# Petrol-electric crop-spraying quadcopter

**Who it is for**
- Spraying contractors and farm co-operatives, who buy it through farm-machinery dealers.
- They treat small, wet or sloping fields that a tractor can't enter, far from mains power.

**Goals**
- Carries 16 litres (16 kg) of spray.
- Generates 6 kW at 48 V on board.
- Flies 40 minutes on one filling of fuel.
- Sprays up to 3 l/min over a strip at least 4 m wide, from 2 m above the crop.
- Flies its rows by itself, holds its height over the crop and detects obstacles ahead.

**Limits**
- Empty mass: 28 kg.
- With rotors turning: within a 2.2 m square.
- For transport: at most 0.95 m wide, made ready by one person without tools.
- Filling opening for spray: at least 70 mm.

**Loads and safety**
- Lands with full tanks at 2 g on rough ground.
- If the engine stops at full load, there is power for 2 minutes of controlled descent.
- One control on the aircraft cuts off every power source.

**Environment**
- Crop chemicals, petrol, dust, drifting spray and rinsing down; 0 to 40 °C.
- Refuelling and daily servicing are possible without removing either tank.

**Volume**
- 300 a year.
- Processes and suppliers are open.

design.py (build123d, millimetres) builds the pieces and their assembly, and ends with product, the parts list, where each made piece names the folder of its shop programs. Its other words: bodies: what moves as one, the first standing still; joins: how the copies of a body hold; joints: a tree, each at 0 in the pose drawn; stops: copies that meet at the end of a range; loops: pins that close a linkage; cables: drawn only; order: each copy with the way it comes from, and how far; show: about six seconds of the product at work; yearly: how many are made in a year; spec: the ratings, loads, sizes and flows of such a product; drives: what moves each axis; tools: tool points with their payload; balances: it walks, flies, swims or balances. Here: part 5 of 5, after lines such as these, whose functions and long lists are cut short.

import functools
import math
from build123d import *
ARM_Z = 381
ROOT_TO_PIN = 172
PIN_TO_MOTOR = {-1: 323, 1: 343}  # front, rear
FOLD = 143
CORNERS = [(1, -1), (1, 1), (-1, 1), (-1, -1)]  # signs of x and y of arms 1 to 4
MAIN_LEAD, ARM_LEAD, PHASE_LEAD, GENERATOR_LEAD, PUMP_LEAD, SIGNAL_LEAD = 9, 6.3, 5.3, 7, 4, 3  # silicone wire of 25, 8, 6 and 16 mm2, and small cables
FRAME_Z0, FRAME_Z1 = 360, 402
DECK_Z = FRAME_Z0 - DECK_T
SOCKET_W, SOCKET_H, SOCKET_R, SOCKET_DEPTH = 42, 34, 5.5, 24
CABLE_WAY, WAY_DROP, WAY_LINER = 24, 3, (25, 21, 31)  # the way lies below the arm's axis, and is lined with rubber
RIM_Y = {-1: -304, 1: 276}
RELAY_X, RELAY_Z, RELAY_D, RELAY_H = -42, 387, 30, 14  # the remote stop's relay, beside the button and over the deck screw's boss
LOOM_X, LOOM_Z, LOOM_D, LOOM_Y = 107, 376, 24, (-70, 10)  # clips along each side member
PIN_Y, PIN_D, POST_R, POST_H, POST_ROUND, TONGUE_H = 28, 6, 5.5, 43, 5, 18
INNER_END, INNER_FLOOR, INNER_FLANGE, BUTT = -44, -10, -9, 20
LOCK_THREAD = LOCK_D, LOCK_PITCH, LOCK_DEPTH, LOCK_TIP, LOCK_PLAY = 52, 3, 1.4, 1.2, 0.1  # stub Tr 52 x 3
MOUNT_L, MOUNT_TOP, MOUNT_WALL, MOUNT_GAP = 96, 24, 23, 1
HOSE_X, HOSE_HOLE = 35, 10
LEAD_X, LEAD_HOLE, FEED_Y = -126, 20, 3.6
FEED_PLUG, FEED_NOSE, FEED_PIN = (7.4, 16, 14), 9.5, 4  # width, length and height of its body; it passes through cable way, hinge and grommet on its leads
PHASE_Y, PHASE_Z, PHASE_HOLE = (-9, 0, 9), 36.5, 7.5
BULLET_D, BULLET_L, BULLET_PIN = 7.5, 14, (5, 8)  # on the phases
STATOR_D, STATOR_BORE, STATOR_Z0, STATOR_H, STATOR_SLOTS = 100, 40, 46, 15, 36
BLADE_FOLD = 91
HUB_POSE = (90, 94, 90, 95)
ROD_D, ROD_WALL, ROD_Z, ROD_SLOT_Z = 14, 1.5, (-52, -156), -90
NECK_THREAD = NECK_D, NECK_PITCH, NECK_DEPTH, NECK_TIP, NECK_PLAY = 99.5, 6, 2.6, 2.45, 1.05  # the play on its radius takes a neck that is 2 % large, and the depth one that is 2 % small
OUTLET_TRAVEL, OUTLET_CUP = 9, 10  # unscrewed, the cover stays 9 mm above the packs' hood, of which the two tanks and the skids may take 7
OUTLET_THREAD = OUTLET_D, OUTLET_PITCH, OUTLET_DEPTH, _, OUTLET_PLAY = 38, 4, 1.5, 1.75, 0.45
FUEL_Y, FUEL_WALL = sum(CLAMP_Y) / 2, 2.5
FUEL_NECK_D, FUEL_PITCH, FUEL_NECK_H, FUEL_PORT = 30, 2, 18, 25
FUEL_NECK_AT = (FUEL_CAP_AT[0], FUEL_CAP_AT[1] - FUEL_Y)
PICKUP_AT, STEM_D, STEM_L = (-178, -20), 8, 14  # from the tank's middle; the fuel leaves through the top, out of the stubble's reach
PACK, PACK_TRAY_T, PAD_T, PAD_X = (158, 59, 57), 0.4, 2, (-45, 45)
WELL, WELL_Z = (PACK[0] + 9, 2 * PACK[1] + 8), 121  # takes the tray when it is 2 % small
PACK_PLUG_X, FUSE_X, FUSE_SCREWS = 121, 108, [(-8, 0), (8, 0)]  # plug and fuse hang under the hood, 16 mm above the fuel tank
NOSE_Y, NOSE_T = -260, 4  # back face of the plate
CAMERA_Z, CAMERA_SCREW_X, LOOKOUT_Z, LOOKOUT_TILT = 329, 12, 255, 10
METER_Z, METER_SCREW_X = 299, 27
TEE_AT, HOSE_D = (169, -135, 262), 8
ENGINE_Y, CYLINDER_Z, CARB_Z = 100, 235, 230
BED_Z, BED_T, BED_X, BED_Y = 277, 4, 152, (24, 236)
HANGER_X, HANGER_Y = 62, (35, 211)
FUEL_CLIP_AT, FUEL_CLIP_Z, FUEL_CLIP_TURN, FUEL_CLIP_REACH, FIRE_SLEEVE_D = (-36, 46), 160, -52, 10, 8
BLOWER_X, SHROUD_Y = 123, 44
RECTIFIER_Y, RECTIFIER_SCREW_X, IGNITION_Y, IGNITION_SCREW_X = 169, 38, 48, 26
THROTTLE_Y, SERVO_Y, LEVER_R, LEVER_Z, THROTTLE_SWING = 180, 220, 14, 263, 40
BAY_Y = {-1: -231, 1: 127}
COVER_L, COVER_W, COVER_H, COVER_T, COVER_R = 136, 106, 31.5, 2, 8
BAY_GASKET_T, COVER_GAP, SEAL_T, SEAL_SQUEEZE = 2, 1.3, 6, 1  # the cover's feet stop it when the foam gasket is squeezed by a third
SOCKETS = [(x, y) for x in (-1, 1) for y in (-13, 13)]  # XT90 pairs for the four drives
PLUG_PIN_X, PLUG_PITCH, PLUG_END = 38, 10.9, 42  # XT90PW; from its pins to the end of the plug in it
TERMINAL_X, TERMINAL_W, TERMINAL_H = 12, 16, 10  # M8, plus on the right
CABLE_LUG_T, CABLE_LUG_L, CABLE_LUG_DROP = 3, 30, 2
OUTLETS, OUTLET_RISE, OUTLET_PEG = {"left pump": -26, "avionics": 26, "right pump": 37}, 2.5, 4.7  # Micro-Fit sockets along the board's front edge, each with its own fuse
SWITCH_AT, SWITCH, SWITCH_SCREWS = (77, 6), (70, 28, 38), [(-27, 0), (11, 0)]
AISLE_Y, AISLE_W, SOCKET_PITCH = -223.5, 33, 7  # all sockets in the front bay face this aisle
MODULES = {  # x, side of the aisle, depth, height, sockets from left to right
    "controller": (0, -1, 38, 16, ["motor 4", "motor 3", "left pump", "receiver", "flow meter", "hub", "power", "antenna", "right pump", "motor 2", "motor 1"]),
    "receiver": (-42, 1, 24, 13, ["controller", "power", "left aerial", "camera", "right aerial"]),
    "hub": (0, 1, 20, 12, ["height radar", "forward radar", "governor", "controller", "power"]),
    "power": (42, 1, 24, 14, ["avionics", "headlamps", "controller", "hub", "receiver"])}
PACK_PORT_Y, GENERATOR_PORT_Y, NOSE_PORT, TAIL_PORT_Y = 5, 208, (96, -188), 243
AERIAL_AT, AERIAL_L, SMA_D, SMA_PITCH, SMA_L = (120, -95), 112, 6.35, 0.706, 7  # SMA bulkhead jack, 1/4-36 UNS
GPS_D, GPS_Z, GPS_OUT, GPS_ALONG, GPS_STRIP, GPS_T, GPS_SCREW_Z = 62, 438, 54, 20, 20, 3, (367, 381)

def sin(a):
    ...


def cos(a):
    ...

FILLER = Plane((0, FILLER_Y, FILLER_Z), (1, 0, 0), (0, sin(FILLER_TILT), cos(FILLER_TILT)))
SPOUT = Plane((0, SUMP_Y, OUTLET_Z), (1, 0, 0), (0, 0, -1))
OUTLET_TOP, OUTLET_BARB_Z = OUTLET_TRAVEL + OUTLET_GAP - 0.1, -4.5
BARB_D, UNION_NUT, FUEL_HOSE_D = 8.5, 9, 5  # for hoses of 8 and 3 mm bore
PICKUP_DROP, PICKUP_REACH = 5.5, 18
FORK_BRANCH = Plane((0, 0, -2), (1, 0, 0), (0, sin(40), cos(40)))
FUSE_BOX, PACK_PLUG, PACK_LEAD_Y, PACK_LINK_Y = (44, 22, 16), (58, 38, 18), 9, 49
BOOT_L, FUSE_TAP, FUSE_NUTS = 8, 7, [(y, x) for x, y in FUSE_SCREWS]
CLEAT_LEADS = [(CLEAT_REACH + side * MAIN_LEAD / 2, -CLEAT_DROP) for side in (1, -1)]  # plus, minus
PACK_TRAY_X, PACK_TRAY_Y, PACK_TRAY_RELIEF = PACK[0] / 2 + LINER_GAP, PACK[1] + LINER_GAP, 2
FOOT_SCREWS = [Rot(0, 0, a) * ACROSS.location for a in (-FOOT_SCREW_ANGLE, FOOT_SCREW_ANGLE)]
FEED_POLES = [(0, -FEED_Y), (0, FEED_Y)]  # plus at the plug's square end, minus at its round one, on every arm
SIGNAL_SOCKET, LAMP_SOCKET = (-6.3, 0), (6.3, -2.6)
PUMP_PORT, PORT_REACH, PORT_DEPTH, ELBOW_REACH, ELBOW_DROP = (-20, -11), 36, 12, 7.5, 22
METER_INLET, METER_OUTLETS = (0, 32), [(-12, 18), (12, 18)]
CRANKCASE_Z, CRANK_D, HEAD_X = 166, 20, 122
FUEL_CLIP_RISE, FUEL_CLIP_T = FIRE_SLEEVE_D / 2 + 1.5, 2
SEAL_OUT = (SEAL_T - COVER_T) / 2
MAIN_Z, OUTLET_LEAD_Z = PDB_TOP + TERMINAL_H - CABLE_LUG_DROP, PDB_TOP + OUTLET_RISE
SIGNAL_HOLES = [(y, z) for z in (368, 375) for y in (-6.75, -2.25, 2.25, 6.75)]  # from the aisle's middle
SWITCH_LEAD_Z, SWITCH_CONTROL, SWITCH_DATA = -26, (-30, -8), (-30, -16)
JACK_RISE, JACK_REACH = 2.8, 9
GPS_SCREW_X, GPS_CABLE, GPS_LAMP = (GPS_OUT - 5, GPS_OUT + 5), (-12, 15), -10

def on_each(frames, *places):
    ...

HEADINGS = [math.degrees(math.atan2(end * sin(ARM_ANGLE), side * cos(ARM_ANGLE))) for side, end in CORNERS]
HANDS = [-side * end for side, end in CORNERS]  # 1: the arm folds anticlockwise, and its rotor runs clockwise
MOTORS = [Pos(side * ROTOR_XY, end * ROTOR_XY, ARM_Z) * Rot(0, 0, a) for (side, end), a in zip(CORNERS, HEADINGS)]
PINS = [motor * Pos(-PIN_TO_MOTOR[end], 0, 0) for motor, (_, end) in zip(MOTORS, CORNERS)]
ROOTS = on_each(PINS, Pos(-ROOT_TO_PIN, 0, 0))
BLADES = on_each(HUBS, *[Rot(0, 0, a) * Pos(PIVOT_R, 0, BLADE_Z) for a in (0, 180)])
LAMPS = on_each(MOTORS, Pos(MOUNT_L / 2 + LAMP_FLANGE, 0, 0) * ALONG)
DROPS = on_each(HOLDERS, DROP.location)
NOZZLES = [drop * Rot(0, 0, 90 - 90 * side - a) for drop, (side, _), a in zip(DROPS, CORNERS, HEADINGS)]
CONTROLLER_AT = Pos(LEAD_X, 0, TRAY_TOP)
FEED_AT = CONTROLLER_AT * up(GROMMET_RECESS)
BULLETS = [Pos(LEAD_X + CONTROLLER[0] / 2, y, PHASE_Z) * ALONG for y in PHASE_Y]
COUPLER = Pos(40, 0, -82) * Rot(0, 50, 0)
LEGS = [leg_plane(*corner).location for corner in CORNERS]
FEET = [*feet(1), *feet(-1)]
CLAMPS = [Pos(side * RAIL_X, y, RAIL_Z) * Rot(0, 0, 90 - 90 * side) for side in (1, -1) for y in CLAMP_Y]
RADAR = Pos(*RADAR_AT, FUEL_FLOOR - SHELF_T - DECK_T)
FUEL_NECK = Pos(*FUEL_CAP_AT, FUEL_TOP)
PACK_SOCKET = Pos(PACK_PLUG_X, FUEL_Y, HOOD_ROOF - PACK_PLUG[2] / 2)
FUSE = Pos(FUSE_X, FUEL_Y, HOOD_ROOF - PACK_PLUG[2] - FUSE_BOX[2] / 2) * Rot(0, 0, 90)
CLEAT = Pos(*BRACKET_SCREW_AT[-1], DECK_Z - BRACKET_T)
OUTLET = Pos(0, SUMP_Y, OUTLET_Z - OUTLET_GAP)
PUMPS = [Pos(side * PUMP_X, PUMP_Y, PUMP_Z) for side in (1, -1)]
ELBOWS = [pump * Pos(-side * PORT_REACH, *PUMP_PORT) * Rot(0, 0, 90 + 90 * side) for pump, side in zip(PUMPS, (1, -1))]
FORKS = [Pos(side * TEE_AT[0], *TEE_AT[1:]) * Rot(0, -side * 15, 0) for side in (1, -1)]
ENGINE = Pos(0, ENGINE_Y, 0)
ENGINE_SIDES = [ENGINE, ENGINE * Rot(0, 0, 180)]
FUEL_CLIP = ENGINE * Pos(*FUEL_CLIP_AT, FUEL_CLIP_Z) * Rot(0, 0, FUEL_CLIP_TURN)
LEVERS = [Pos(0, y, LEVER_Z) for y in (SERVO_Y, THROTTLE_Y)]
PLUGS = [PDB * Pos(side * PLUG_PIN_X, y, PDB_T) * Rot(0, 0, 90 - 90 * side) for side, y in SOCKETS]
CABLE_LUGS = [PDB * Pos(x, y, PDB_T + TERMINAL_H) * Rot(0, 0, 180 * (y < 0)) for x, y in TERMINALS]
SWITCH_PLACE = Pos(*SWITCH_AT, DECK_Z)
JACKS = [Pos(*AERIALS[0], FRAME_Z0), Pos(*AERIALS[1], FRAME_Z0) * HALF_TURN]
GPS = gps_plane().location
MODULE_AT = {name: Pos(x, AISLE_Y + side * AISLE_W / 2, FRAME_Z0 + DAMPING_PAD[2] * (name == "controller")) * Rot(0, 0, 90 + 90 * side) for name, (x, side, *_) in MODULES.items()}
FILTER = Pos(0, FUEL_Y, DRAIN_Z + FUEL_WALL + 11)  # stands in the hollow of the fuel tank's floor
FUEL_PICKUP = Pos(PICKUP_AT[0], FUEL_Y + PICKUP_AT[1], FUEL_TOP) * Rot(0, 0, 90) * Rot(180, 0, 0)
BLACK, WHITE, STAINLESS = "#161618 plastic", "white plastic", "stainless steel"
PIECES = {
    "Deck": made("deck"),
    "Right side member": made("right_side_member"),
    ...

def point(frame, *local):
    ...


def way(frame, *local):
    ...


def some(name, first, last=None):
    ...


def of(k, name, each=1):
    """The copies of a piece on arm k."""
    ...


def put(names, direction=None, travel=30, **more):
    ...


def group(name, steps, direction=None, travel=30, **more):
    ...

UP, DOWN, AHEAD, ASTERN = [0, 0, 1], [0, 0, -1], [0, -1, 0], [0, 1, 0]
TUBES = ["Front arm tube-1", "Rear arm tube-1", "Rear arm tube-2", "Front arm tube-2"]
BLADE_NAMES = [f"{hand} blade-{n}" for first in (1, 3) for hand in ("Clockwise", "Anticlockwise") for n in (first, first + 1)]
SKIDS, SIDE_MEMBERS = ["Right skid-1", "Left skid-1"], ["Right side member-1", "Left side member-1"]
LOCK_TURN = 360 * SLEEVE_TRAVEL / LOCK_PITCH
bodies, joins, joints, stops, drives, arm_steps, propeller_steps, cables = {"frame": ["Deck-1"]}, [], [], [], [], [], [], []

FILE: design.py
for k, (motor, pin, hand, tube) in enumerate(zip(MOTORS, PINS, HANDS, TUBES)):
    n, out, back, aside, other_side = k + 1, way(motor, 1, 0, 0), way(motor, -1, 0, 0), way(motor, 0, 1, 0), way(motor, 0, -1, 0)
    inner_collar, outer_collar = of(k, "Collar", 2)
    tray_nuts, bullets, side_member = of(k + 4, "Clinch nut", 2), of(k, "Bullet plug", 3), SIDE_MEMBERS[k > 1]
    outer_rings, inner_rings = of(k, "Bearing outer ring", 2), of(k, "Bearing inner ring", 2)
    bodies[f"arm {n}"] = [
        tube, outer_collar, *of(k, "Collar screw", 4)[2:], f"Key screw-{2 * n}", *outer_rings, *of(k, "Saddle screw", 6), *bullets,
        *[f"{name}-{n}" for name in ("Outer hinge", "Sleeve O-ring", "Motor saddle", "Saddle cap", "Controller tray", "Controller housing", "Motor controller", "Feed plug", "Thermal pad", "Controller band", "Motor base", "Preload washer", "Phase bush",
                                     "Stator", "Winding", "Lead grommet", "Lamp base", "Lamp board", "Lamp lens", "Nozzle holder", "Joint screw", "Joint nut", "Nozzle screw", "Drop joint", "Drop rod", "Nozzle body", "Hose coupler")],
        *[copy for name in ("Band screw", "Tray screw", "Saddle key screw", "Lens screw", "Nozzle cap", "Nozzle tip") for copy in of(k, name, 2)], *tray_nuts, *of(k, "Motor screw", 4), *of(k, "Holder screw", 4)]
    bodies[f"sleeve {n}"] = [f"Lock sleeve-{n}"]
    bodies[f"rotor {n}"] = [
        *[f"{name}-{n}" for name in ("Motor shaft", "Motor bell", "Magnet ring", "Bearing spacer", "Shaft washer", "Shaft screw", "Propeller hub", "Hub plate")], *inner_rings,
        *of(k, "Hub screw", 4), *of(k, "Blade washer", 4), *[copy for name in ("Bell screw", "Blade bush", "Wave spring", "Blade bolt") for copy in of(k, name, 2)]]
    joins += [[f"Root plug-{n}", f"Arm root-{n}", "glue"], [f"Arm root-{n}", f"Inner hinge-{n}", "glue"], [tube, f"Outer hinge-{n}", "glue"],
              [inner_collar, f"Inner hinge-{n}", "clamp"], [outer_collar, f"Outer hinge-{n}", "clamp"], [f"Motor saddle-{n}", tube, "clamp"], [f"Saddle cap-{n}", tube, "clamp"],
              [f"Controller band-{n}", tube, "glue"], [f"Thermal pad-{n}", f"Motor controller-{n}", "glue"], [f"Lamp base-{n}", tube, "glue"],
              [f"Stator-{n}", f"Motor base-{n}", "glue"], [f"Magnet ring-{n}", f"Motor bell-{n}", "glue"],
              [outer_rings[0], f"Motor base-{n}", "press"], *[[ring, f"Motor shaft-{n}", "press"] for ring in inner_rings],
              [f"Drop rod-{n}", f"Drop joint-{n}", "glue"], [f"Nozzle body-{n}", f"Drop rod-{n}", "clamp"], [f"Feed plug-{n}", f"Motor controller-{n}", "snap"],
              *[[plug, f"Motor controller-{n}", "press"] for plug in bullets], *[[nut, f"Controller tray-{n}", "press"] for nut in tray_nuts], [f"Way liner-{n}", side_member, "press"],
              [f"Lead grommet-{n}", f"Controller tray-{n}", "press"], [f"Phase bush-{n}", f"Motor base-{n}", "press"]]
    # Screwed home, the sleeve holds the fold straight; run off its greased thread, it stays captive on the outer half. The O-ring brakes it
    joints += [
        {"name": f"fold {n}", "type": "hinge", "on": "frame", "moves": f"arm {n}", "at": point(pin, 0, hand * PIN_Y, 0), "axis": [0, 0, hand], "range": [0, FOLD], "holds_by": "hand",
         "after": {f"lock {n}": LOCK_TURN, f"blade {n}a": 90, f"blade {n}b": -90}},
        {"name": f"lock {n}", "type": "screw", "on": f"arm {n}", "moves": f"sleeve {n}", "at": point(pin, 0, 0, 0), "axis": out, "pitch": LOCK_PITCH, "range": [0, LOCK_TURN], "comes_out": True},
        {"name": f"rotor {n}", "type": "hinge", "on": f"arm {n}", "moves": f"rotor {n}", "at": point(motor, 0, 0, STATOR_Z0), "axis": [0, 0, -hand]}]
    stops += [{"joint": f"fold {n}", "at": at, "between": [f"Outer hinge-{n}", f"Inner hinge-{n}"]} for at in (0, FOLD)]
    stops += [{"joint": f"lock {n}", "at": at, "between": [f"Lock sleeve-{n}", other]} for at, other in ((0, f"Outer hinge-{n}"), (LOCK_TURN, outer_collar))]
    # 0.095 N m/A in the phases: 50 A steady, 120 A peak; 4800 rpm unloaded
    drives.append({"joint": f"rotor {n}", "by": [f"Stator-{n}", f"Magnet ring-{n}"], "rated": 4.7, "peak": 11, "speed": 28800, "brake": False})
    for j, letter in enumerate("ab", 2 * k):
        bodies[f"blade {n}{letter}"] = [BLADE_NAMES[j], f"Blade sleeve-{j + 1}"]
        joints.append({"name": f"blade {n}{letter}", "type": "hinge", "on": f"rotor {n}", "moves": f"blade {n}{letter}", "at": point(BLADES[j], 0, 0, 0), "axis": UP,
                       "range": [-BLADE_FOLD, BLADE_FOLD], "holds_by": [f"Blade washer-{2 * j + 2}", BLADE_NAMES[j]]})
        stops += [{"joint": f"blade {n}{letter}", "at": at, "between": [BLADE_NAMES[j], f"Propeller hub-{n}"]} for at in (-BLADE_FOLD, BLADE_FOLD)]

    rotor = [put(f"Motor shaft-{n}"), put(f"Motor bell-{n}", UP, 50), put(of(k, "Bell screw", 2), UP, 12), put(f"Magnet ring-{n}", DOWN)]
    motor_steps = [put(f"Motor base-{n}"), put([outer_rings[0], inner_rings[0]], DOWN, 20), put(f"Bearing spacer-{n}", UP), put(f"Preload washer-{n}", UP, 15), put([outer_rings[1], inner_rings[1]], UP, 15),
                   put([f"Stator-{n}", f"Winding-{n}"], UP), *group(f"rotor {n}", rotor, UP, 45), put(f"Shaft washer-{n}", DOWN, 10), put(f"Shaft screw-{n}", DOWN, 18), put(f"Phase bush-{n}", back, 8)]
    keys, band_screws = ([put(screw, side, 10) for screw, side in zip(of(k, name, 2), (other_side, aside))] for name in ("Saddle key screw", "Band screw"))
    down_drop = way(DROPS[k], 0, 0, -1)
    nozzle = [put(f"Nozzle holder-{n}"), put(f"Drop joint-{n}", down_drop, 20), put(f"Joint screw-{n}", aside, 35), put(f"Joint nut-{n}", other_side, 10), put(f"Drop rod-{n}", down_drop),
              put([f"Nozzle body-{n}", *of(k, "Nozzle cap", 2), *of(k, "Nozzle tip", 2)], down_drop, 20), put(f"Nozzle screw-{n}", way(NOZZLES[k], 0, -1, 0), 16)]
    controller = [put(f"Motor controller-{n}"), put(f"Feed plug-{n}", DOWN, 12)]
    drive = [put(f"Motor saddle-{n}"), *group(f"tray {n}", [put(f"Controller tray-{n}"), put(tray_nuts, DOWN, 5)], UP, 10), *group(f"motor {n}", motor_steps, UP, 10), put(of(k, "Motor screw", 4), DOWN),
             put(f"Controller band-{n}", DOWN, 15), put(tube, back, 230), *keys, put(f"Saddle cap-{n}", DOWN, 25), put(of(k, "Saddle screw", 6), DOWN, 25), put(f"Lead grommet-{n}", UP, 15),
             *group(f"controller {n}", controller, UP, 30), put(bullets, path=[[10 * c for c in out], [0, 0, 30]]), put(f"Thermal pad-{n}", UP, 10),
             put(f"Controller housing-{n}", UP, 40), put(of(k, "Tray screw", 2), UP), *band_screws,
             put(f"Lamp base-{n}", out, 15), put(f"Lamp board-{n}", out, 10), put(f"Lamp lens-{n}", out, 10), put(of(k, "Lens screw", 2), out, 25),
             *group(f"nozzle {n}", nozzle, DOWN, 10), *[put(of(k, "Holder screw", 4)[j:j + 2], path=[[0, 0, -12], [50 * c for c in leave]]) for j, leave in ((0, back), (2, out))],
             put(f"Hose coupler-{n}", out, 30)]
    root = [put(f"Arm root-{n}"), put(f"Root plug-{n}", back, 70), put(of(k, "Root screw", 2), DOWN, 15), put(inner_collar, out, 50), put(f"Inner hinge-{n}", out, 40), put(f"Key screw-{2 * n - 1}", UP, 10), put(of(k, "Collar screw", 4)[:2], UP, 20),
            put(f"Outer hinge-{n}", out), put(f"Hinge pin-{n}", DOWN, 50), put(f"Pin screw-{n}", UP, 12), put(f"Sleeve O-ring-{n}", out, 55), put(f"Lock sleeve-{n}", out, 80, lead=LOCK_PITCH, at=point(pin, 0, 0, 0)),
            put(outer_collar, out, 20)]
    arm_steps += [put(f"Way liner-{n}", out, 60), *group(f"root {n}", root, out), put(of(k, "Root bolt", 2), UP, 55), put(of(k, "Root nut", 2), DOWN, 10), put(of(k, "Seat screw", 2), UP, 12),
                  *group(f"drive {n}", drive, out, 50), put(f"Key screw-{2 * n}", UP, 10), put(of(k, "Collar screw", 4)[2:], UP, 20)]
    propeller_steps += [put(f"Propeller hub-{n}", UP, 10), put(of(k, "Blade bush", 2), UP, 20), put(of(k, "Blade washer", 4)[::2], UP, 15),
                        *[put(bodies[f"blade {n}{letter}"], UP, 15) for letter in "ab"],
                        put(of(k, "Blade washer", 4)[1::2], UP, 10), put(of(k, "Wave spring", 2), UP, 10), put(f"Hub plate-{n}", UP, 10), put(of(k, "Hub screw", 4), UP, 40), put(of(k, "Blade bolt", 2), UP, 35)]

bodies.update({"crankshaft": ["Crankshaft-1"], "horn": ["Servo horn-1", "Link clip-1"], "link": ["Throttle link-1"], "throttle": ["Throttle lever-1", "Link clip-2"],
               "pump 1": ["Pump rotor-1"], "pump 2": ["Pump rotor-2"], "cap": ["Filler cap-1", "Cap gasket-1", "Cap vent-1"], "outlet": ["Outlet cover-1", "Strainer-1", "Outlet seal-1"],
               "fuel cap": ["Fuel cap-1", "Fuel seal-1"]})
joints += [{"name": "filler cap", "type": "screw", "on": "frame", "moves": "cap", "at": list(FILLER.origin), "axis": list(FILLER.z_dir), "pitch": NECK_PITCH, "range": [0, 1260], "comes_out": True},
           {"name": "outlet cover", "type": "screw", "on": "frame", "moves": "outlet", "at": list(SPOUT.origin), "axis": DOWN, "pitch": OUTLET_PITCH, "range": [0, 360 * OUTLET_TRAVEL / OUTLET_PITCH], "comes_out": True},
           {"name": "fuel cap", "type": "screw", "on": "frame", "moves": "fuel cap", "at": point(FUEL_NECK, 0, 0, FUEL_NECK_H), "axis": UP, "pitch": FUEL_PITCH, "range": [0, 2160], "comes_out": True},
           {"name": "engine", "type": "hinge", "on": "frame", "moves": "crankshaft", "at": point(ENGINE, 0, 0, CRANKCASE_Z), "axis": UP},
           {"name": "throttle", "type": "hinge", "on": "frame", "moves": "horn", "at": point(LEVERS[0], 0, 0, 10), "axis": UP, "range": [-THROTTLE_SWING, THROTTLE_SWING]},
           {"name": "link", "type": "hinge", "on": "horn", "moves": "link", "at": point(LEVERS[0], -LEVER_R, 0, -1), "axis": UP},
           {"name": "butterfly", "type": "hinge", "on": "frame", "moves": "throttle", "at": point(LEVERS[1], 0, 0, -30), "axis": UP},
           *[{"name": f"pump {n}", "type": "hinge", "on": "frame", "moves": f"pump {n}", "at": point(pump, 0, 0, 20), "axis": UP} for n, pump in enumerate(PUMPS, 1)]]
drives += [{"joint": "engine", "by": ["Engine-1", "Crankshaft-1"], "rated": 8.5, "peak": 10, "speed": 45000, "brake": False},
           {"joint": "throttle", "by": ["Throttle servo-1", "Servo horn-1"], "rated": 0.3, "peak": 0.8, "speed": 400, "brake": False},
           *[{"joint": f"pump {n}", "by": [f"Pump-{n}", f"Pump rotor-{n}"], "rated": 0.09, "peak": 0.2, "speed": 21000, "brake": False} for n in (1, 2)]]
# Every screw in metal that has no lock nut is set with threadlocker. Pads, gaskets, clips and modules are stuck on with tape; the packs' pads have it on both sides
# A plug and its socket are one piece, though the plug pulls out
joins += [*[[name, "Deck-1", "press"] for name in (*some("Clinch nut", 1, 8), *some("Board standoff", 1, 4))], *[[f"Frame dowel-{n}", SIDE_MEMBERS[n > 2], "press"] for n in range(1, 5)],
          *[[f"Foot-{n}", SKIDS[n > 2], "press"] for n in range(1, 5)], *[[f"{half}-{n}", SKIDS[n > 2], "clamp"] for half in ("Tank clamp", "Clamp cap") for n in range(1, 5)],
          *[[f"Pack pad-{n}", other, "glue"] for n in range(1, 5) for other in ("Pack hood-1" if n > 2 else "Pack tray-1", *some("Buffer pack", 1, 2))],
          *[[name, "Deck-1", "snap"] for name in some("Grommet", 1, 6)], *[[f"Bay vent-{n}", f"Bay cover-{n}", "snap"] for n in (1, 2)],
          *[[name, "Spray tank-1", "press"] for name in some("Tank insert", 1, 4)], *[[name, "Fuel tank-1", "press"] for name in some("Hood insert", 1, 4)],
          *[[name, "Fuel tank-1", "weld"] for name in ("Fuel neck-1", "Fuel pickup-1")], *[[f"Pump elbow-{n}", f"Pump-{n}", "press"] for n in (1, 2)],
          ["Cap vent-1", "Filler cap-1", "snap"], ["Cap gasket-1", "Filler cap-1", "press"], *[[name, "Distribution board-1", "solder"] for name in (*some("Power plug", 1, 4), *some("Terminal", 1, 4))],
          *[["Flight controller-1", pad, "glue"] for pad in some("Damping pad", 1, 2)], *[[name, "Pack tray-1", "glue"] for name in some("Tray liner", 1, 4)],
          *[[name, "Deck-1", "glue"] for name in (*some("Damping pad", 1, 2), "Receiver-1", "Hub board-1", "Power module-1", *some("Loom clip", 1, 4), *some("Bay gasket", 1, 2))],
          *[[name, "Bay gasket-1", "glue"] for name in (*some("Signal port seal", 1, 2), *some("Blank port seal", 1, 2))],
          *[[name, "Bay gasket-2", "glue"] for name in (*some("Drive port seal", 1, 2), "Pack port seal-1", "Generator port seal-1")]]

frame_steps = [put("Deck-1"), put(some("Clinch nut", 1, 8), DOWN, 5), put(some("Board standoff", 1, 4), DOWN, 12), put(some("Grommet", 1, 6), UP, 6),
               put(some("Aerial jack", 1, 2), UP, 15), put("Battery switch-1", DOWN, 10), put(some("Switch screw", 1, 2), UP, 12),
               put(SIDE_MEMBERS, UP, 10), put(some("Frame dowel", 1, 4), UP, 25), put(["Nose member-1", "Tail member-1"], UP, 45), put(some("Lap screw", 1, 4), UP, 45),
               put(some("Deck screw", 1, 8), DOWN, 12), put(some("Rim bolt", 1, 4), UP, 55), put(some("Rim nut", 1, 4), DOWN, 10), put(["Stop button-1", "Stop relay-1"], ASTERN, 25),
               put(["Hanger bar-1", *some("Hanger ring", 1, 2), *some("Loom clip", 1, 4)], UP, 45)]
genset = ["Engine-1", "Crankshaft-1", "Generator stator-1", "Generator guard-1", "Air filter-1", "Throttle lever-1", *[copy for name in ("Cooling shroud", "Spark plug cap", "Muffler") for copy in some(name, 1, 2)]]
engine_steps = [put("Engine bed-1"), put(some("Engine post", 1, 4), UP, 10), put(some("Post screw", 1, 4), DOWN, 15),
                put([*some("Isolator", 1, 4), *some("Hanger sleeve", 1, 4)], UP, 15),
                put([*some("Blower", 1, 2), "Rectifier-1", "Ignition-1"], UP, 10), put(some("Bed screw", 1, 8), DOWN, 16),
                put(["Throttle servo-1", "Servo horn-1"], path=[[0, 0, 10.2], [9, 0, 0], [0, 0, 80]]), put(some("Servo screw", 1, 4), UP, 10),
                *group("generator set", [put(genset), put("Fuel clip-1", UP, 130), put("Clip screw-1", UP, 130)], DOWN, 30),
                put(some("Engine screw", 1, 4), UP, 15), put("Throttle link-1", path=[[0, 0, -5], [-16, 0, 0], [0, 80, 0]]), put(some("Link clip", 1, 2), [-1, 0, 0], 8)]
nose_steps = [put("Nose plate-1"), put(["Camera-1", *some("Headlamp", 1, 2)], AHEAD, 10), put("Forward radar-1", AHEAD, 10), put(some("Sensor screw", 1, 6), ASTERN, 14),
              *[put([f"Pump-{n}", f"Pump rotor-{n}"], ASTERN, 15) for n in (1, 2)], put("Pump elbow-1", [-1, 0, 0], 15), put("Pump elbow-2", [1, 0, 0], 15),
              put("Flow meter-1", ASTERN, 10), put(some("Pump screw", 1, 16), AHEAD, 14),
              put("Nose angle-1", ASTERN, 10), put(some("Angle screw", 1, 2), AHEAD, 12)]
gear_steps = []
for j, legs in enumerate(((0, 1), (2, 3))):
    steps = [put(SKIDS[j]), put(of(j, "Foot", 2), along=SKIDS[j]),
             *[put(name, way(place, 0, 0, 1), 12) for name, place in zip(of(j, "Foot screw", 4), on_each(FEET[2 * j:2 * j + 2], *FOOT_SCREWS))]]
    for k in legs:
        steps += [put(f"Leg socket-{k + 1}", way(LEGS[k], 0, 0, -1)), put(f"Leg bolt-{k + 1}", way(LEGS[k], 0, -1, 0), 40), put(f"Leg nut-{k + 1}", way(LEGS[k], 0, 1, 0), 10)]
    for k in (2 * j, 2 * j + 1):
        outward = way(CLAMPS[k], 1, 0, 0)
        steps += [put(f"Tank clamp-{k + 1}", way(CLAMPS[k], -1, 0, 0), 12), put(f"Clamp cap-{k + 1}", outward, 12), put(of(k, "Clamp screw", 4), outward, 16)]
    gear_steps += [*group(f"skid {j + 1}", steps, DOWN, 10), put(of(j, "Leg screw", 4), UP, 45)]
fuel_steps = [put("Fuel tank-1"), put("Fuel filter-1", path=[[0, 0, 25], [*FUEL_NECK_AT, 0], [0, 0, 120]]), put("Fuel neck-1", UP, 10), put("Fuel pickup-1", UP, 20), put(some("Hood insert", 1, 4), UP, 12), put(["Fuel cap-1", "Fuel seal-1"], UP, 20)]
# Tray, packs, hood, plug and fuse are one cassette. It comes out with both tanks in place: its right end is lifted over the well's step, and it passes 10.5 mm under the spray outlet
CASSETTE_TILT, CASSETTE_DRAW, CASSETTE_LIFT = 4, 106, 22
slant = Vector(cos(CASSETTE_TILT), 0, sin(CASSETTE_TILT))
hood = [put("Pack hood-1"), put(some("Pack pad", 3, 4), DOWN), put("Pack plug-1", DOWN), put("Pack fuse-1", DOWN), put(some("Fuse screw", 1, 2), UP)]
cassette = [put("Pack tray-1"), put([*some("Pack pad", 1, 2), *some("Tray liner", 1, 4)], UP, 45), put(some("Buffer pack", 1, 2), UP, 45), *group("hood", hood, UP, 40)]
pack_steps = [*group("packs", cassette, turn={"at": [-PACK_TRAY_X - PACK_TRAY_T, FUEL_Y, WELL_Z], "axis": AHEAD, "angle": CASSETTE_TILT},
                     path=[list(slant * CASSETTE_DRAW), [0, 0, CASSETTE_LIFT], list(slant * 300)]), put(some("Hood washer", 1, 4), UP, 10), put(some("Hood screw", 1, 4), UP, 14)]
bay_steps = [put(some("Bay gasket", 1, 2), UP, 45), *group("distribution", [put("Distribution board-1"), put([*some("Power plug", 1, 4), *some("Terminal", 1, 4)], UP, 10)], UP, 45),
             put(some("Board screw", 1, 4), UP, 10), put(some("Cable lug", 1, 4), UP), put(some("Terminal screw", 1, 4), UP, 15),
             put([*some("Damping pad", 1, 2), "Receiver-1", "Hub board-1", "Power module-1"], UP, 45), put("Flight controller-1", UP, 45),
             *[put(f"Drive port seal-{n}", path=[[side * 18, 0, 0], [0, 0, 25], [side * -30, 0, 0]]) for n, side in ((1, 1), (2, -1))],
             put([*some("Signal port seal", 1, 2), *some("Blank port seal", 1, 2), "Pack port seal-1", "Generator port seal-1"], UP, 10), put(some("Bay cover", 1, 2), UP, 45), put(some("Cover screw", 1, 8), UP, 12),
             put(some("Bay vent", 1, 2), UP, 10)]
cap_up = list(FILLER.z_dir)
tank_steps = [put("Spray tank-1"), put(some("Tank insert", 1, 2), [1, 0, 0], 12), put(some("Tank insert", 3, 4), [-1, 0, 0], 12),
              put(["Outlet cover-1", "Strainer-1", "Outlet seal-1"], DOWN, 20, lead=OUTLET_PITCH, at=point(OUTLET, 0, 0, 0)),
              *group("cap", [put("Filler cap-1"), put("Cap gasket-1", list(-FILLER.z_dir), 25), put("Cap vent-1", cap_up, 10)], cap_up, 25, lead=NECK_PITCH, at=list(FILLER.origin))]
order = [
    *frame_steps, *group("engine", engine_steps, DOWN, 30), put(some("Cushion", 1, 4), UP, 25), put(some("Hanger washer", 1, 4), UP, 10), put(some("Hanger screw", 1, 4), UP, 60),
    *arm_steps, *gear_steps, *group("nose", nose_steps, DOWN, 20), put(some("Deck screw", 9, 10), UP, 10), *bay_steps, put(some("Cross strut", 1, 2), UP, 15), put(some("Strut screw", 1, 4), UP, 15),
    *group("fuel", fuel_steps, path=[[0, 0, 45], [520, 0, 0]]),
    *group("radar", [put("Radar plate-1"), put("Height radar-1", DOWN, 10), put(some("Radar screw", 1, 4), UP, 10)], DOWN, 10),
    put(some("Fuel sleeve", 1, 4), UP, 80), put(some("Fuel washer", 1, 4), UP, 60), put(some("Fuel bolt", 1, 4), UP, 60), put(some("Fuel nut", 1, 4), DOWN, 12),
    *group("antenna", [put("Antenna bracket-1"), put("Antenna-1", UP, 10), put(some("Antenna screw", 3, 4), DOWN, 10)], way(GPS, 1, 0, 0), 10), put(some("Antenna screw", 1, 2), way(GPS, 1, 0, 0), 10),
    *group("spray tank", tank_steps, UP, 220), *[put(f"Tank bracket-{n}", path=[[0, 0, -SMA_L - 8], [side * 300, 0, 0]]) for n, side in ((1, 1), (2, -1))],
    put(some("Bracket screw", 1, 3), DOWN, 14), *[put(of(j, name, 2), [side, 0, 0], 200) for j, side in enumerate((1, -1)) for name in ("Tank washer", "Tank screw")],
    put("Lead cleat-1", DOWN, 10), put("Cleat screw-1", DOWN, 16),
    *[put(f"Aerial-{n}", path=[[0, 0, -SMA_L - 5], [side * 300, 0, 0]]) for n, side in ((1, 1), (2, -1))], put("Hose fork-1", [1, 0, 0]), put("Hose fork-2", [-1, 0, 0]), *pack_steps, *propeller_steps]


def stop(body, frame, at, direction):
    return [body, point(frame, *at), way(frame, *direction)]


def lead(d, finish, *through):
    """A cable or hose; a bare (point, direction) lies on the frame."""
    cables.append({"d": d, "finish": finish, "through": [p if isinstance(p[0], str) else stop("frame", Pos(), *p) for p in through]})


def backward(stops):
    return [(at, -Vector(direction)) for at, direction in reversed(stops)]


def spaced(first, last, count):
    return [first + (last - first) * q / count for q in range(count + 1)]


ROPE = {"hose": 90, "first lead": 230, "second lead": 310, "signal": 15}  # where each strand lies about the tube's axis as it nears the motor controller
ROPE_END, ROPE_STEPS = LEAD_X - 33, {-1: 6, 1: 7}  # quarter turns in a front and a rear tube
ROOT_TWIST, HOSE_TWIST = [5.5, 5, 5, 6.2, 6.4, 6.4, 6.8, 9, 10.8, 11, 11, 9.8, 8], [*[13] * 5, 12, 10, 8]  # radii, a quarter turn apart


def rope(k, strand):
    """Hose, leads and signal cable run through the arm as one loose twist. The fold draws 55 mm of its 65 mm of slack."""
    hand, end = -HANDS[k], CORNERS[k][1]
    joint, motor, steps = ROOT_TO_PIN + BUTT, ROOT_TO_PIN + PIN_TO_MOTOR[end], ROPE_STEPS[end]
    along = [*spaced(-SOCKET_DEPTH - WAY_LINER[2], joint - 10, len(ROOT_TWIST) - 1), *spaced(joint + 10, motor + ROPE_END, steps)]
    radii, start, stops = [*ROOT_TWIST, 8.5, 11.5, *[13.5] * (steps - 2), 12], ROPE[strand] - 90 * (len(along) - 1), []
    if strand == "hose":
        along, radii = [*along, *spaced(motor + ROPE_END, motor - 4, len(HOSE_TWIST))[1:]], [*radii, *HOSE_TWIST]
    for q, (x, r) in enumerate(zip(along, radii)):
        a, before, after = start + 90 * q, max(q - 1, 0), min(q + 1, len(along) - 1)
        onward, outward = ((row[after] - row[before]) / (after - before) / (math.pi / 2) for row in (along, radii))
        around = r if after - before > 1 else 0.7 * r
        heading = (onward, hand * (outward * cos(a) - around * sin(a)), outward * sin(a) + around * cos(a))
        stops.append(stop("frame" if x < joint else f"arm {k + 1}", ROOTS[k], (x, hand * r * cos(a), r * sin(a) - WAY_DROP * min(max(1.5 - q / 2, 0), 1)), heading))
    return stops


LOOM = {"hose": (0, -7), "outer lead": (7.5, -1.5), "inner lead": (5, 5), "signal": (-7.5, -4.5), "pump": (-7.5, 0.5), "avionics": (-6, 5.5), "tail": (-1.5, 8.5)}  # outward, up


def loom(side, name):
    """Through the clips along one side member, toward the tail."""
    return [((side * (LOOM_X + LOOM[name][0]), y, LOOM_Z + LOOM[name][1]), Y) for y in LOOM_Y]


def socket(module, name):
    """Out of a socket in the front bay."""
    x, side, _, height, row = MODULES[module]
    return [((x + (row.index(name) - (len(row) - 1) / 2) * SOCKET_PITCH, AISLE_Y + side * (AISLE_W / 2 + 3), MODULE_AT[module].position.Z + height / 2), -side * Y)]


BAY_PORTS = {-1: ["motor 4", "left pump", "left aerial", "camera", "motor 3", "governor", "height radar", "forward radar"],
             1: ["motor 1", "right pump", "headlamps", "avionics", "motor 2", "antenna", "right aerial", "flow meter"]}  # in the order of the seal's holes


def from_bay(module, name):
    """From its socket along the aisle, through the seal, and round toward the tail."""
    side = 1 if name in BAY_PORTS[1] else -1
    y, z = SIGNAL_HOLES[BAY_PORTS[side].index(name)]
    seal, reach = (COVER_L - COVER_T) / 2, 20 - y
    return [*socket(module, name), *[((side * (seal + x), AISLE_Y + y, z), side * X) for x in (-SEAL_T / 2, SEAL_T / 2)],
            ((side * (seal + 3 + 0.8 * reach), AISLE_Y + 17, z + 7), (side * 0.2, 1, 0.4))]


def nose_port(side, x, y):
    """Down through the grommet behind the pump."""
    return [((side * (NOSE_PORT[0] + x), NOSE_PORT[1] + y, z), -Z) for z in (FRAME_Z0 + 4, DECK_Z - 1)]


def outlet(name):
    """From the distribution board through its seal, and round the engine's hanger."""
    x, y, side = OUTLETS[name], BAY_Y[1] - COVER_W / 2, 1 if OUTLETS[name] > 0 else -1
    return [*[((x, y + along, OUTLET_LEAD_Z), -Y) for along in (14, -2)], ((side * 66, 50 + abs(x) / 6, 374), side * X)]


# Rails
#   48 V bus: generator -> three phases of 102 A (16 mm2) -> rectifier, 125 A steady (25 mm2) -> distribution board, laid out for 333 A
#   48 V buffer: two 6S packs in series, good for 350 A, with the 300 A fuse between them -> anti-spark plug -> battery switch (25 mm2) -> distribution board
#     The packs give the peaks (208 A), a forced landing (131 A), and 7 to 17 A of a full-load hover until the first 2 to 4 litres are sprayed
#   48 V drives: four XT90 pairs -> 8 mm2 through each arm -> keyed, latched plug -> motor controller, 34 A in hover, 82 A for seconds -> bullet plugs -> 6 mm2 -> winding; no brakes, no encoders
#   48 V outlets, each with its own fuse on the board: left pump 1 A, right pump 1 A, avionics 1.5 A -> power module
#   12 V 4 A from the power module: receiver and camera, headlamps, hub and its radars, and the arm lamps by way of the flight controller and each arm's signal cable
#   12 V 5 A from the rectifier: blowers, ignition and, through the stop button's lead, the stop relay; its governor feeds the servo
#   5 V 3 A from the power module: flight controller, flow meter, antenna
# Signals: flight controller -> motor controllers and pumps (PWM), flow meter (pulses), receiver (S.BUS), antenna (CAN), hub -> radars, governor and from there the battery switch's charge counter (CAN); receiver -> camera and two aerials
# Stop: one contact of the button holds the battery switch on, the other the rectifier and the ignition. Pressed, it takes both sources off the bus
#   The stop relay's two contacts lie in series with the button's, and open when the remote control's guarded switch is thrown
# Liquid: sump -> strainer -> flow meter -> two pumps -> forks -> arms -> drop rods -> eight tips, 3.5 l/min at 3.8 bar
# A hose or lead is drawn in one run through the fitting, fuse or plug that hangs in it, and a cable without its small plugs
RED, DARK, CLEAR_HOSE, FUEL_HOSE = "red rubber", "black rubber", "#e6e2e0 plastic", "#d8b430 plastic"
X, Y, Z = Vector(1, 0, 0), Vector(0, 1, 0), Vector(0, 0, 1)
for k, (side, end) in enumerate(CORNERS):
    arm, motor, hand, plug = f"arm {k + 1}", MOTORS[k], HANDS[k], PLUGS[SOCKETS.index((side, 13 * end))]
    for finish, pole in ((RED, -1), (DARK, 1)):
        strand, outer = "first lead" if pole * hand > 0 else "second lead", side * pole > 0
        run = [((side * (LOOM_X + 2 + 6 * outer), 78, 372), -Y), *backward(loom(side, "outer lead" if outer else "inner lead")), ((side * (101 + 7 * outer), -128, 383), -Y)] if end < 0 else []
        feed = motor * FEED_AT * Pos(*FEED_POLES[pole > 0], -FEED_PLUG[2])
        lead(ARM_LEAD, finish, stop("frame", plug, (PLUG_END, pole * PLUG_PITCH / 2, 5), X), *run, *rope(k, strand), stop(arm, feed, (0, 0, 0), Z))
    run = [((side * 92, -150, 376), Y), *loom(side, "signal"), ((side * 94, 90, 380), Y), ((side * 88, 126, 383), Y)] if end > 0 else [((side * 90, -166, 384), Y), ((side * 101, -153, 382), side * X)]
    lead(SIGNAL_LEAD, DARK, *from_bay("controller", f"motor {k + 1}"), *run, *rope(k, "signal"), *[stop(arm, motor * CONTROLLER_AT, (*SIGNAL_SOCKET, z), Z) for z in (-11, BULLET_PIN[1])])
    lead(SIGNAL_LEAD, DARK, *[stop(arm, motor * CONTROLLER_AT, (*LAMP_SOCKET, z), -Z) for z in (BULLET_PIN[1], -11)], stop(arm, motor, (LEAD_X + 22, 0, 0), X), stop(arm, motor, (-20, 0, 0), X),
         stop(arm, motor, (18, 8 * hand, 0), X), *[stop(arm, LAMPS[k], (0, 0, z), Z) for z in (-8, 0)])
    for y, bullet in zip(PHASE_Y, BULLETS):
        lead(PHASE_LEAD, DARK, stop(arm, motor * bullet, (0, 0, BULLET_L), Z), stop(arm, motor, (-51, y, PHASE_Z), X), stop(arm, motor, (-37, y, STATOR_Z0 - 5.5), (1, 0, 0.6)))
    fork = FORKS[side < 0]
    if end > 0:
        feed = [stop("frame", fork * FORK_BRANCH.location, (0, 0, 14), Z), ((side * 112, -130, DECK_Z - 3), (-side * 0.1, 0.8, 1)), *loom(side, "hose"), ((side * 105, HANGER_Y[0] + 11, 372), (0, 1, 0.15)), ((side * 94, 112, 384), Y)]
    else:
        feed = [stop("frame", PUMPS[side < 0], (side * (PORT_REACH - PORT_DEPTH), *PUMP_PORT), side * X), ((side * 200, -204, 238), (0, 1, -0.45)), stop("frame", fork, (0, 0, -20), Z), stop("frame", fork, (0, 0, 22), Z),
                ((side * 105, -136, DECK_Z - 1), (-side * 0.15, -0.6, 1))]
    lead(HOSE_D, CLEAR_HOSE, *feed, *rope(k, "hose"), stop(arm, motor, (HOSE_X + 0.7, 0, -MOUNT_TOP), (0.25, 0, -1)), stop(arm, motor, (49, 0, -37.5), (0.9, 0, -0.44)),
         *[stop(arm, motor * COUPLER, (0, 0, z), -Z) for z in (19, -19)], *[stop(arm, DROPS[k], (0, 0, z), -Z) for z in (ROD_SLOT_Z - 18, ROD_Z[1] - 14)])
for side, hand, pump, elbow, jack, (x, y) in zip((1, -1), ("right", "left"), PUMPS, ELBOWS, JACKS, METER_OUTLETS):
    lead(HOSE_D, CLEAR_HOSE, *[((x, NOSE_Y + y, METER_Z - z), -Z) for z in (18, 53)], ((side * 12, NOSE_Y + 15 + 4 * side, 222), side * X),
         *[stop("frame", elbow, (ELBOW_REACH, 0, z - ELBOW_DROP), Z) for z in (0, PORT_DEPTH)])
    lead(PUMP_LEAD, DARK, *outlet(f"{hand} pump"), *backward(loom(side, "pump")), ((side * 99, -160, 380), -Y), *nose_port(side, 0, 4), stop("frame", pump, (side * 7.2, 19.2, 49), (-side * 0.35, -0.94, 0)))
    lead(SIGNAL_LEAD, DARK, *from_bay("controller", f"{hand} pump"), *nose_port(side, 4, 0), stop("frame", pump, (side * 9.2, 18.3, 41), (-side * 0.45, -0.9, 0)))
    lead(SIGNAL_LEAD, DARK, *from_bay("receiver", f"{hand} aerial"), ((side * 90, -176, 376), (side * 0.4, 1, -0.3)), ((side * 97, -122, 364), Y), stop("frame", jack, (-JACK_REACH, 0, JACK_RISE), X))
    lead(SIGNAL_LEAD, DARK, *from_bay(*(("power", "headlamps") if side > 0 else ("receiver", "camera"))), *nose_port(side, -4, 0), ((side * 70, -200, 342), (-side, -0.6, -0.1)),
         ((side * 46, -252, 331), -Y), ((side * 20, NOSE_Y - 9, CAMERA_Z), -side * X))
    lead(SIGNAL_LEAD, DARK, ((side * 99, ENGINE_Y + 30, 300), -side * X), ((side * 50, RECTIFIER_Y - 12, 300), -side * X))  # blower
    lead(5, STAINLESS, stop("frame", ENGINE_SIDES[side < 0], (BLOWER_X + 28.5, 26, CYLINDER_Z + 15), (0, 0.87, 0.5)), ((side * 158, ENGINE_Y + side * 46, 290), Z),
         ((side * 96, ENGINE_Y + side * 58, 300), -side * X), ((side * 34, IGNITION_Y + 8, 296), -side * X))
lead(12, CLEAR_HOSE, stop("frame", OUTLET, (0, -28, OUTLET_BARB_Z), -Y), ((0, -196, 178), (0, -1, -0.1)), ((0, -230, 214), Z), ((0, NOSE_Y + METER_INLET[1], METER_Z - 20), Z))
past_exhaust = [((-48, 56, 168), Y), ((-48, ENGINE_Y, 166), Y), stop("frame", FUEL_CLIP, (FUEL_CLIP_REACH, 0, FUEL_CLIP_RISE), Y), ((0, THROTTLE_Y + 8, CARB_Z - 33), Z)]
lead(FUEL_HOSE_D, FUEL_HOSE, *[stop("frame", FILTER, (0, 0, z), Z) for z in (-10, 10)], ((-70, FUEL_Y - 22, 100), -X),
     *[stop("frame", FUEL_PICKUP, (0, 0, z), -Z) for z in (STEM_L, STEM_L - 8)])  # inside the tank, round the well's drain
lead(FUEL_HOSE_D, FUEL_HOSE, *[stop("frame", FUEL_PICKUP, (0, along, -PICKUP_DROP), Y) for along in (PICKUP_REACH - 8, PICKUP_REACH)],
     ((-112, -64, 168), Y), *past_exhaust, ((0, THROTTLE_Y + 8, CARB_Z - 24), Z))
lead(FIRE_SLEEVE_D, "#b4461e rubber", *past_exhaust)  # fire sleeve over the fuel hose
link_z = FUSE.position.Z
lead(MAIN_LEAD, RED, ((PACK[0] / 2, FUEL_Y - PACK_LINK_Y, link_z), X), *[stop("frame", FUSE, (x * FUSE_BOX[0] / 2, 0, 0), X) for x in (-1, 1)], ((PACK[0] / 2, FUEL_Y + PACK_LINK_Y, link_z), -X))  # the packs in series

for finish, side, pack_lug, generator_lug in zip((RED, DARK), (1, -1), CABLE_LUGS[:2], CABLE_LUGS[2:]):
    x, seal = side * TERMINAL_X, COVER_W / 2 + SEAL_OUT
    to_lug = {lug: stop("frame", lug, (0, CABLE_LUG_L - 10, -CABLE_LUG_DROP), -Y) for lug in (pack_lug, generator_lug)}
    lead(MAIN_LEAD, finish, ((x, RECTIFIER_Y + 18.5, 316), (0, 0.87, 0.49)), ((x, GENERATOR_PORT_Y - 1, DECK_Z + 1), (0, -0.45, 1)), ((x, BAY_Y[1] + seal, MAIN_Z), -Y), to_lug[generator_lug])
    across, z = CLEAT_LEADS[side < 0]
    from_packs = [*[stop("frame", PACK_SOCKET, (along, side * PACK_LEAD_Y, 0), X) for along in (PACK[0] / 2 - PACK_PLUG_X, PACK_PLUG[0] / 2 + BOOT_L)],
                  ((188, FUEL_Y + side * PACK_LEAD_Y, 205), Z), stop("frame", CLEAT, (across + 4, -42, z - 40), (-0.25, 0.1, 1)), *[stop("frame", CLEAT, (across, y, z), Y) for y in (-6, 6)]]
    to_board = [((x, PACK_PORT_Y + 1, DECK_Z + 1), (-0.15 * (side > 0), 0.4, 1)), ((x, 36, MAIN_Z + 2), Y), ((x, BAY_Y[1] - seal, MAIN_Z), Y), to_lug[pack_lug]]
    if side > 0:
        into, out_of = (stop("frame", SWITCH_PLACE, (end * (SWITCH[0] / 2 - 8), 0, SWITCH_LEAD_Z), -X) for end in (1, -1))
        lead(MAIN_LEAD, finish, *from_packs, ((SWITCH_AT[0] + SWITCH[0] / 2, SWITCH_AT[1], DECK_Z + SWITCH_LEAD_Z), -X), into)
        lead(MAIN_LEAD, finish, out_of, ((SWITCH_AT[0] - SWITCH[0] / 2, SWITCH_AT[1], DECK_Z + SWITCH_LEAD_Z), -X), *to_board)
    else:
        lead(MAIN_LEAD, finish, *from_packs, ((112, 2, 311), (-1, 0, -0.35)), ((22, 0, 304), -X), *to_board)
for x in (-9, 0, 9):  # generator phases
    lead(GENERATOR_LEAD, DARK, ((x, ENGINE_Y - 52, 159), Z), *[((x, BED_Y[0] - 7, z), Z) for z in (250, 290)], ((x, IGNITION_Y - 5, 316), Y), ((x, RECTIFIER_Y - 27, 316), Y))
lead(SIGNAL_LEAD, DARK, *from_bay("power", "avionics"), ((96, -160, 386), Y), *loom(1, "avionics"), *backward(outlet("avionics")))
lead(SIGNAL_LEAD, DARK, *from_bay("hub", "governor"), ((-96, -160, 390), Y), *loom(-1, "tail"), ((-90, 120, 392), Y), ((-78, 190, 386), (0.5, 1, 0)), ((-34, TAIL_PORT_Y, DECK_Z), (0, -0.2, -1)),
     ((-30, RECTIFIER_Y + 18.5, 316), (0, -0.87, -0.49)))
lead(SIGNAL_LEAD, DARK, *from_bay("controller", "antenna"), ((96, -160, 390), Y), *loom(1, "tail"), ((90, 120, 392), Y), ((78, 190, 386), (-0.5, 1, 0)), ((36, TAIL_PORT_Y, DECK_Z), (0.4, 0, -1)),
     stop("frame", GPS, (6, GPS_CABLE[1], 348), (1, 0, 0.5)), stop("frame", GPS, (16, GPS_CABLE[1], 400), (0.4, 0, 1)), stop("frame", GPS, (GPS_OUT + GPS_CABLE[0], GPS_CABLE[1], GPS_Z - 6), Z))
lead(SIGNAL_LEAD, DARK, *from_bay("hub", "height radar"), ((-94, -160, 378), Y), ((-104, -123, DECK_Z), -Z), ((-108, -84, 280), (-0.2, 0.8, -1)), ((-156, 0, 130), -Z), stop("frame", RADAR, (0, 30, -9), -Y))
lead(SIGNAL_LEAD, DARK, *from_bay("hub", "forward radar"), *nose_port(-1, 0, -4), ((-66, -202, 336), (1, -0.6, -0.2)), ((-44, -256, 312), -Y), ((-14, -276, 309), X), ((0, -277, 298), -Z))
lead(SIGNAL_LEAD, DARK, *from_bay("controller", "flow meter"), *nose_port(1, 0, -4), ((66, -202, 336), (-1, -0.6, -0.2)), ((40, -230, 312), (-0.6, -1, -0.6)), ((16.5, NOSE_Y + 15, METER_Z + 4), -X))
for first, second in (("controller", "receiver"), ("controller", "hub"), ("controller", "power")):
    lead(SIGNAL_LEAD, DARK, *socket(first, second), *backward(socket(second, first)))
for name, z in (("hub", 374), ("receiver", 381)):
    (start, _), (end, _) = *socket("power", name), *socket(name, "power")
    lead(SIGNAL_LEAD, DARK, (start, -Y), (((start[0] + end[0]) / 2, AISLE_Y, z), -X), (end, Y))
lead(2.5, DARK, ((-2, RIM_Y[1] - 20, ARM_Z), -Y), ((-22, TAIL_PORT_Y - 4, DECK_Z), (-0.3, 0, -1)), ((-22, RECTIFIER_Y + 18.5, 316), (0, -0.87, -0.49)))  # stop button to the rectifier
lead(2.5, DARK, ((2, RIM_Y[1] - 20, ARM_Z), -Y), ((24, TAIL_PORT_Y - 2, DECK_Z + 2), (0.5, -0.3, -1)), ((46, 216, 350), -Y), ((46, 60, 350), -Y),
     stop("frame", SWITCH_PLACE, (SWITCH_CONTROL[0], SWITCH[1] / 2 - 4, SWITCH_CONTROL[1]), -Y))  # stop button to the battery switch
lead(2.5, DARK, ((0, RIM_Y[1] - 20, ARM_Z + 3), -Y), ((RELAY_X / 2, RIM_Y[1] - 36, ARM_Z + 3), -X), ((RELAY_X, RIM_Y[1] - 12, RELAY_Z), Y))  # stop button to the stop relay
lead(SIGNAL_LEAD, DARK, ((30, RECTIFIER_Y - 27, 316), -Y), ((46, 100, 342), -Y), ((46, 60, 342), -Y),
     stop("frame", SWITCH_PLACE, (SWITCH_DATA[0], SWITCH[1] / 2 - 4, SWITCH_DATA[1]), -Y))  # governor to the charge counter
lead(2.5, DARK, ((30, SERVO_Y, 300), X), ((44, RECTIFIER_Y + 27, 292), -Y))  # throttle servo
lead(SIGNAL_LEAD, DARK, ((0, IGNITION_Y + 17, 296), Y), ((0, RECTIFIER_Y - 27, 296), Y))  # ignition

RUN, FRONT_FOLD = 1440, 128  # the front arms stow outside the rear ones


def stowed(folds):
    """Arms at these angles, each with its blades fore and aft."""
    return {name: angle for n, fold in folds.items() for name, angle in (
        (f"fold {n}", fold), (f"rotor {n}", RUN + fold + (HANDS[n - 1] * (HEADINGS[n - 1] + HUB_POSE[n - 1] - 90) + 90) % 180 - 90))}


product = {
    "name": "Petrol-electric crop spraying quadcopter",
    "yearly": 300,
    "pieces": PIECES,
    "bodies": bodies,
    "joins": joins,
    "joints": joints,
    "stops": stops,
    "loops": [{"between": ["link", "throttle"], "at": point(LEVERS[1], -LEVER_R, 0, -1), "axis": UP}],
    "drives": drives,
    "tools": [{"on": "Spray tank-1", "at": [0, -40, 430], "payload_kg": 16}],
    "balances": True,
    "cables": cables,
    "order": order,
    "show": [{"move": {**dict.fromkeys(("rotor 1", "rotor 4", "engine", "pump 1", "pump 2"), RUN), **stowed({2: 0, 3: 0}), "throttle": 30}, "seconds": 3, "steady": True},
             {"move": {**{f"lock {n}": LOCK_TURN for n in range(1, 5)}, "throttle": -THROTTLE_SWING}, "seconds": 0.8},
             {"move": stowed({2: FOLD, 3: FOLD}), "seconds": 1.2}, {"move": stowed({1: FRONT_FOLD, 4: FRONT_FOLD}), "seconds": 1.2}],
    "spec": {"grams": 28000, "volts": 48, "watts": 6000,
             "flows": [{"of": "water", "bar": 0.03, "in": [0, -40, 430], "out": point(OUTLET, 0, -36, OUTLET_BARB_Z), "bore": 4}]},
}
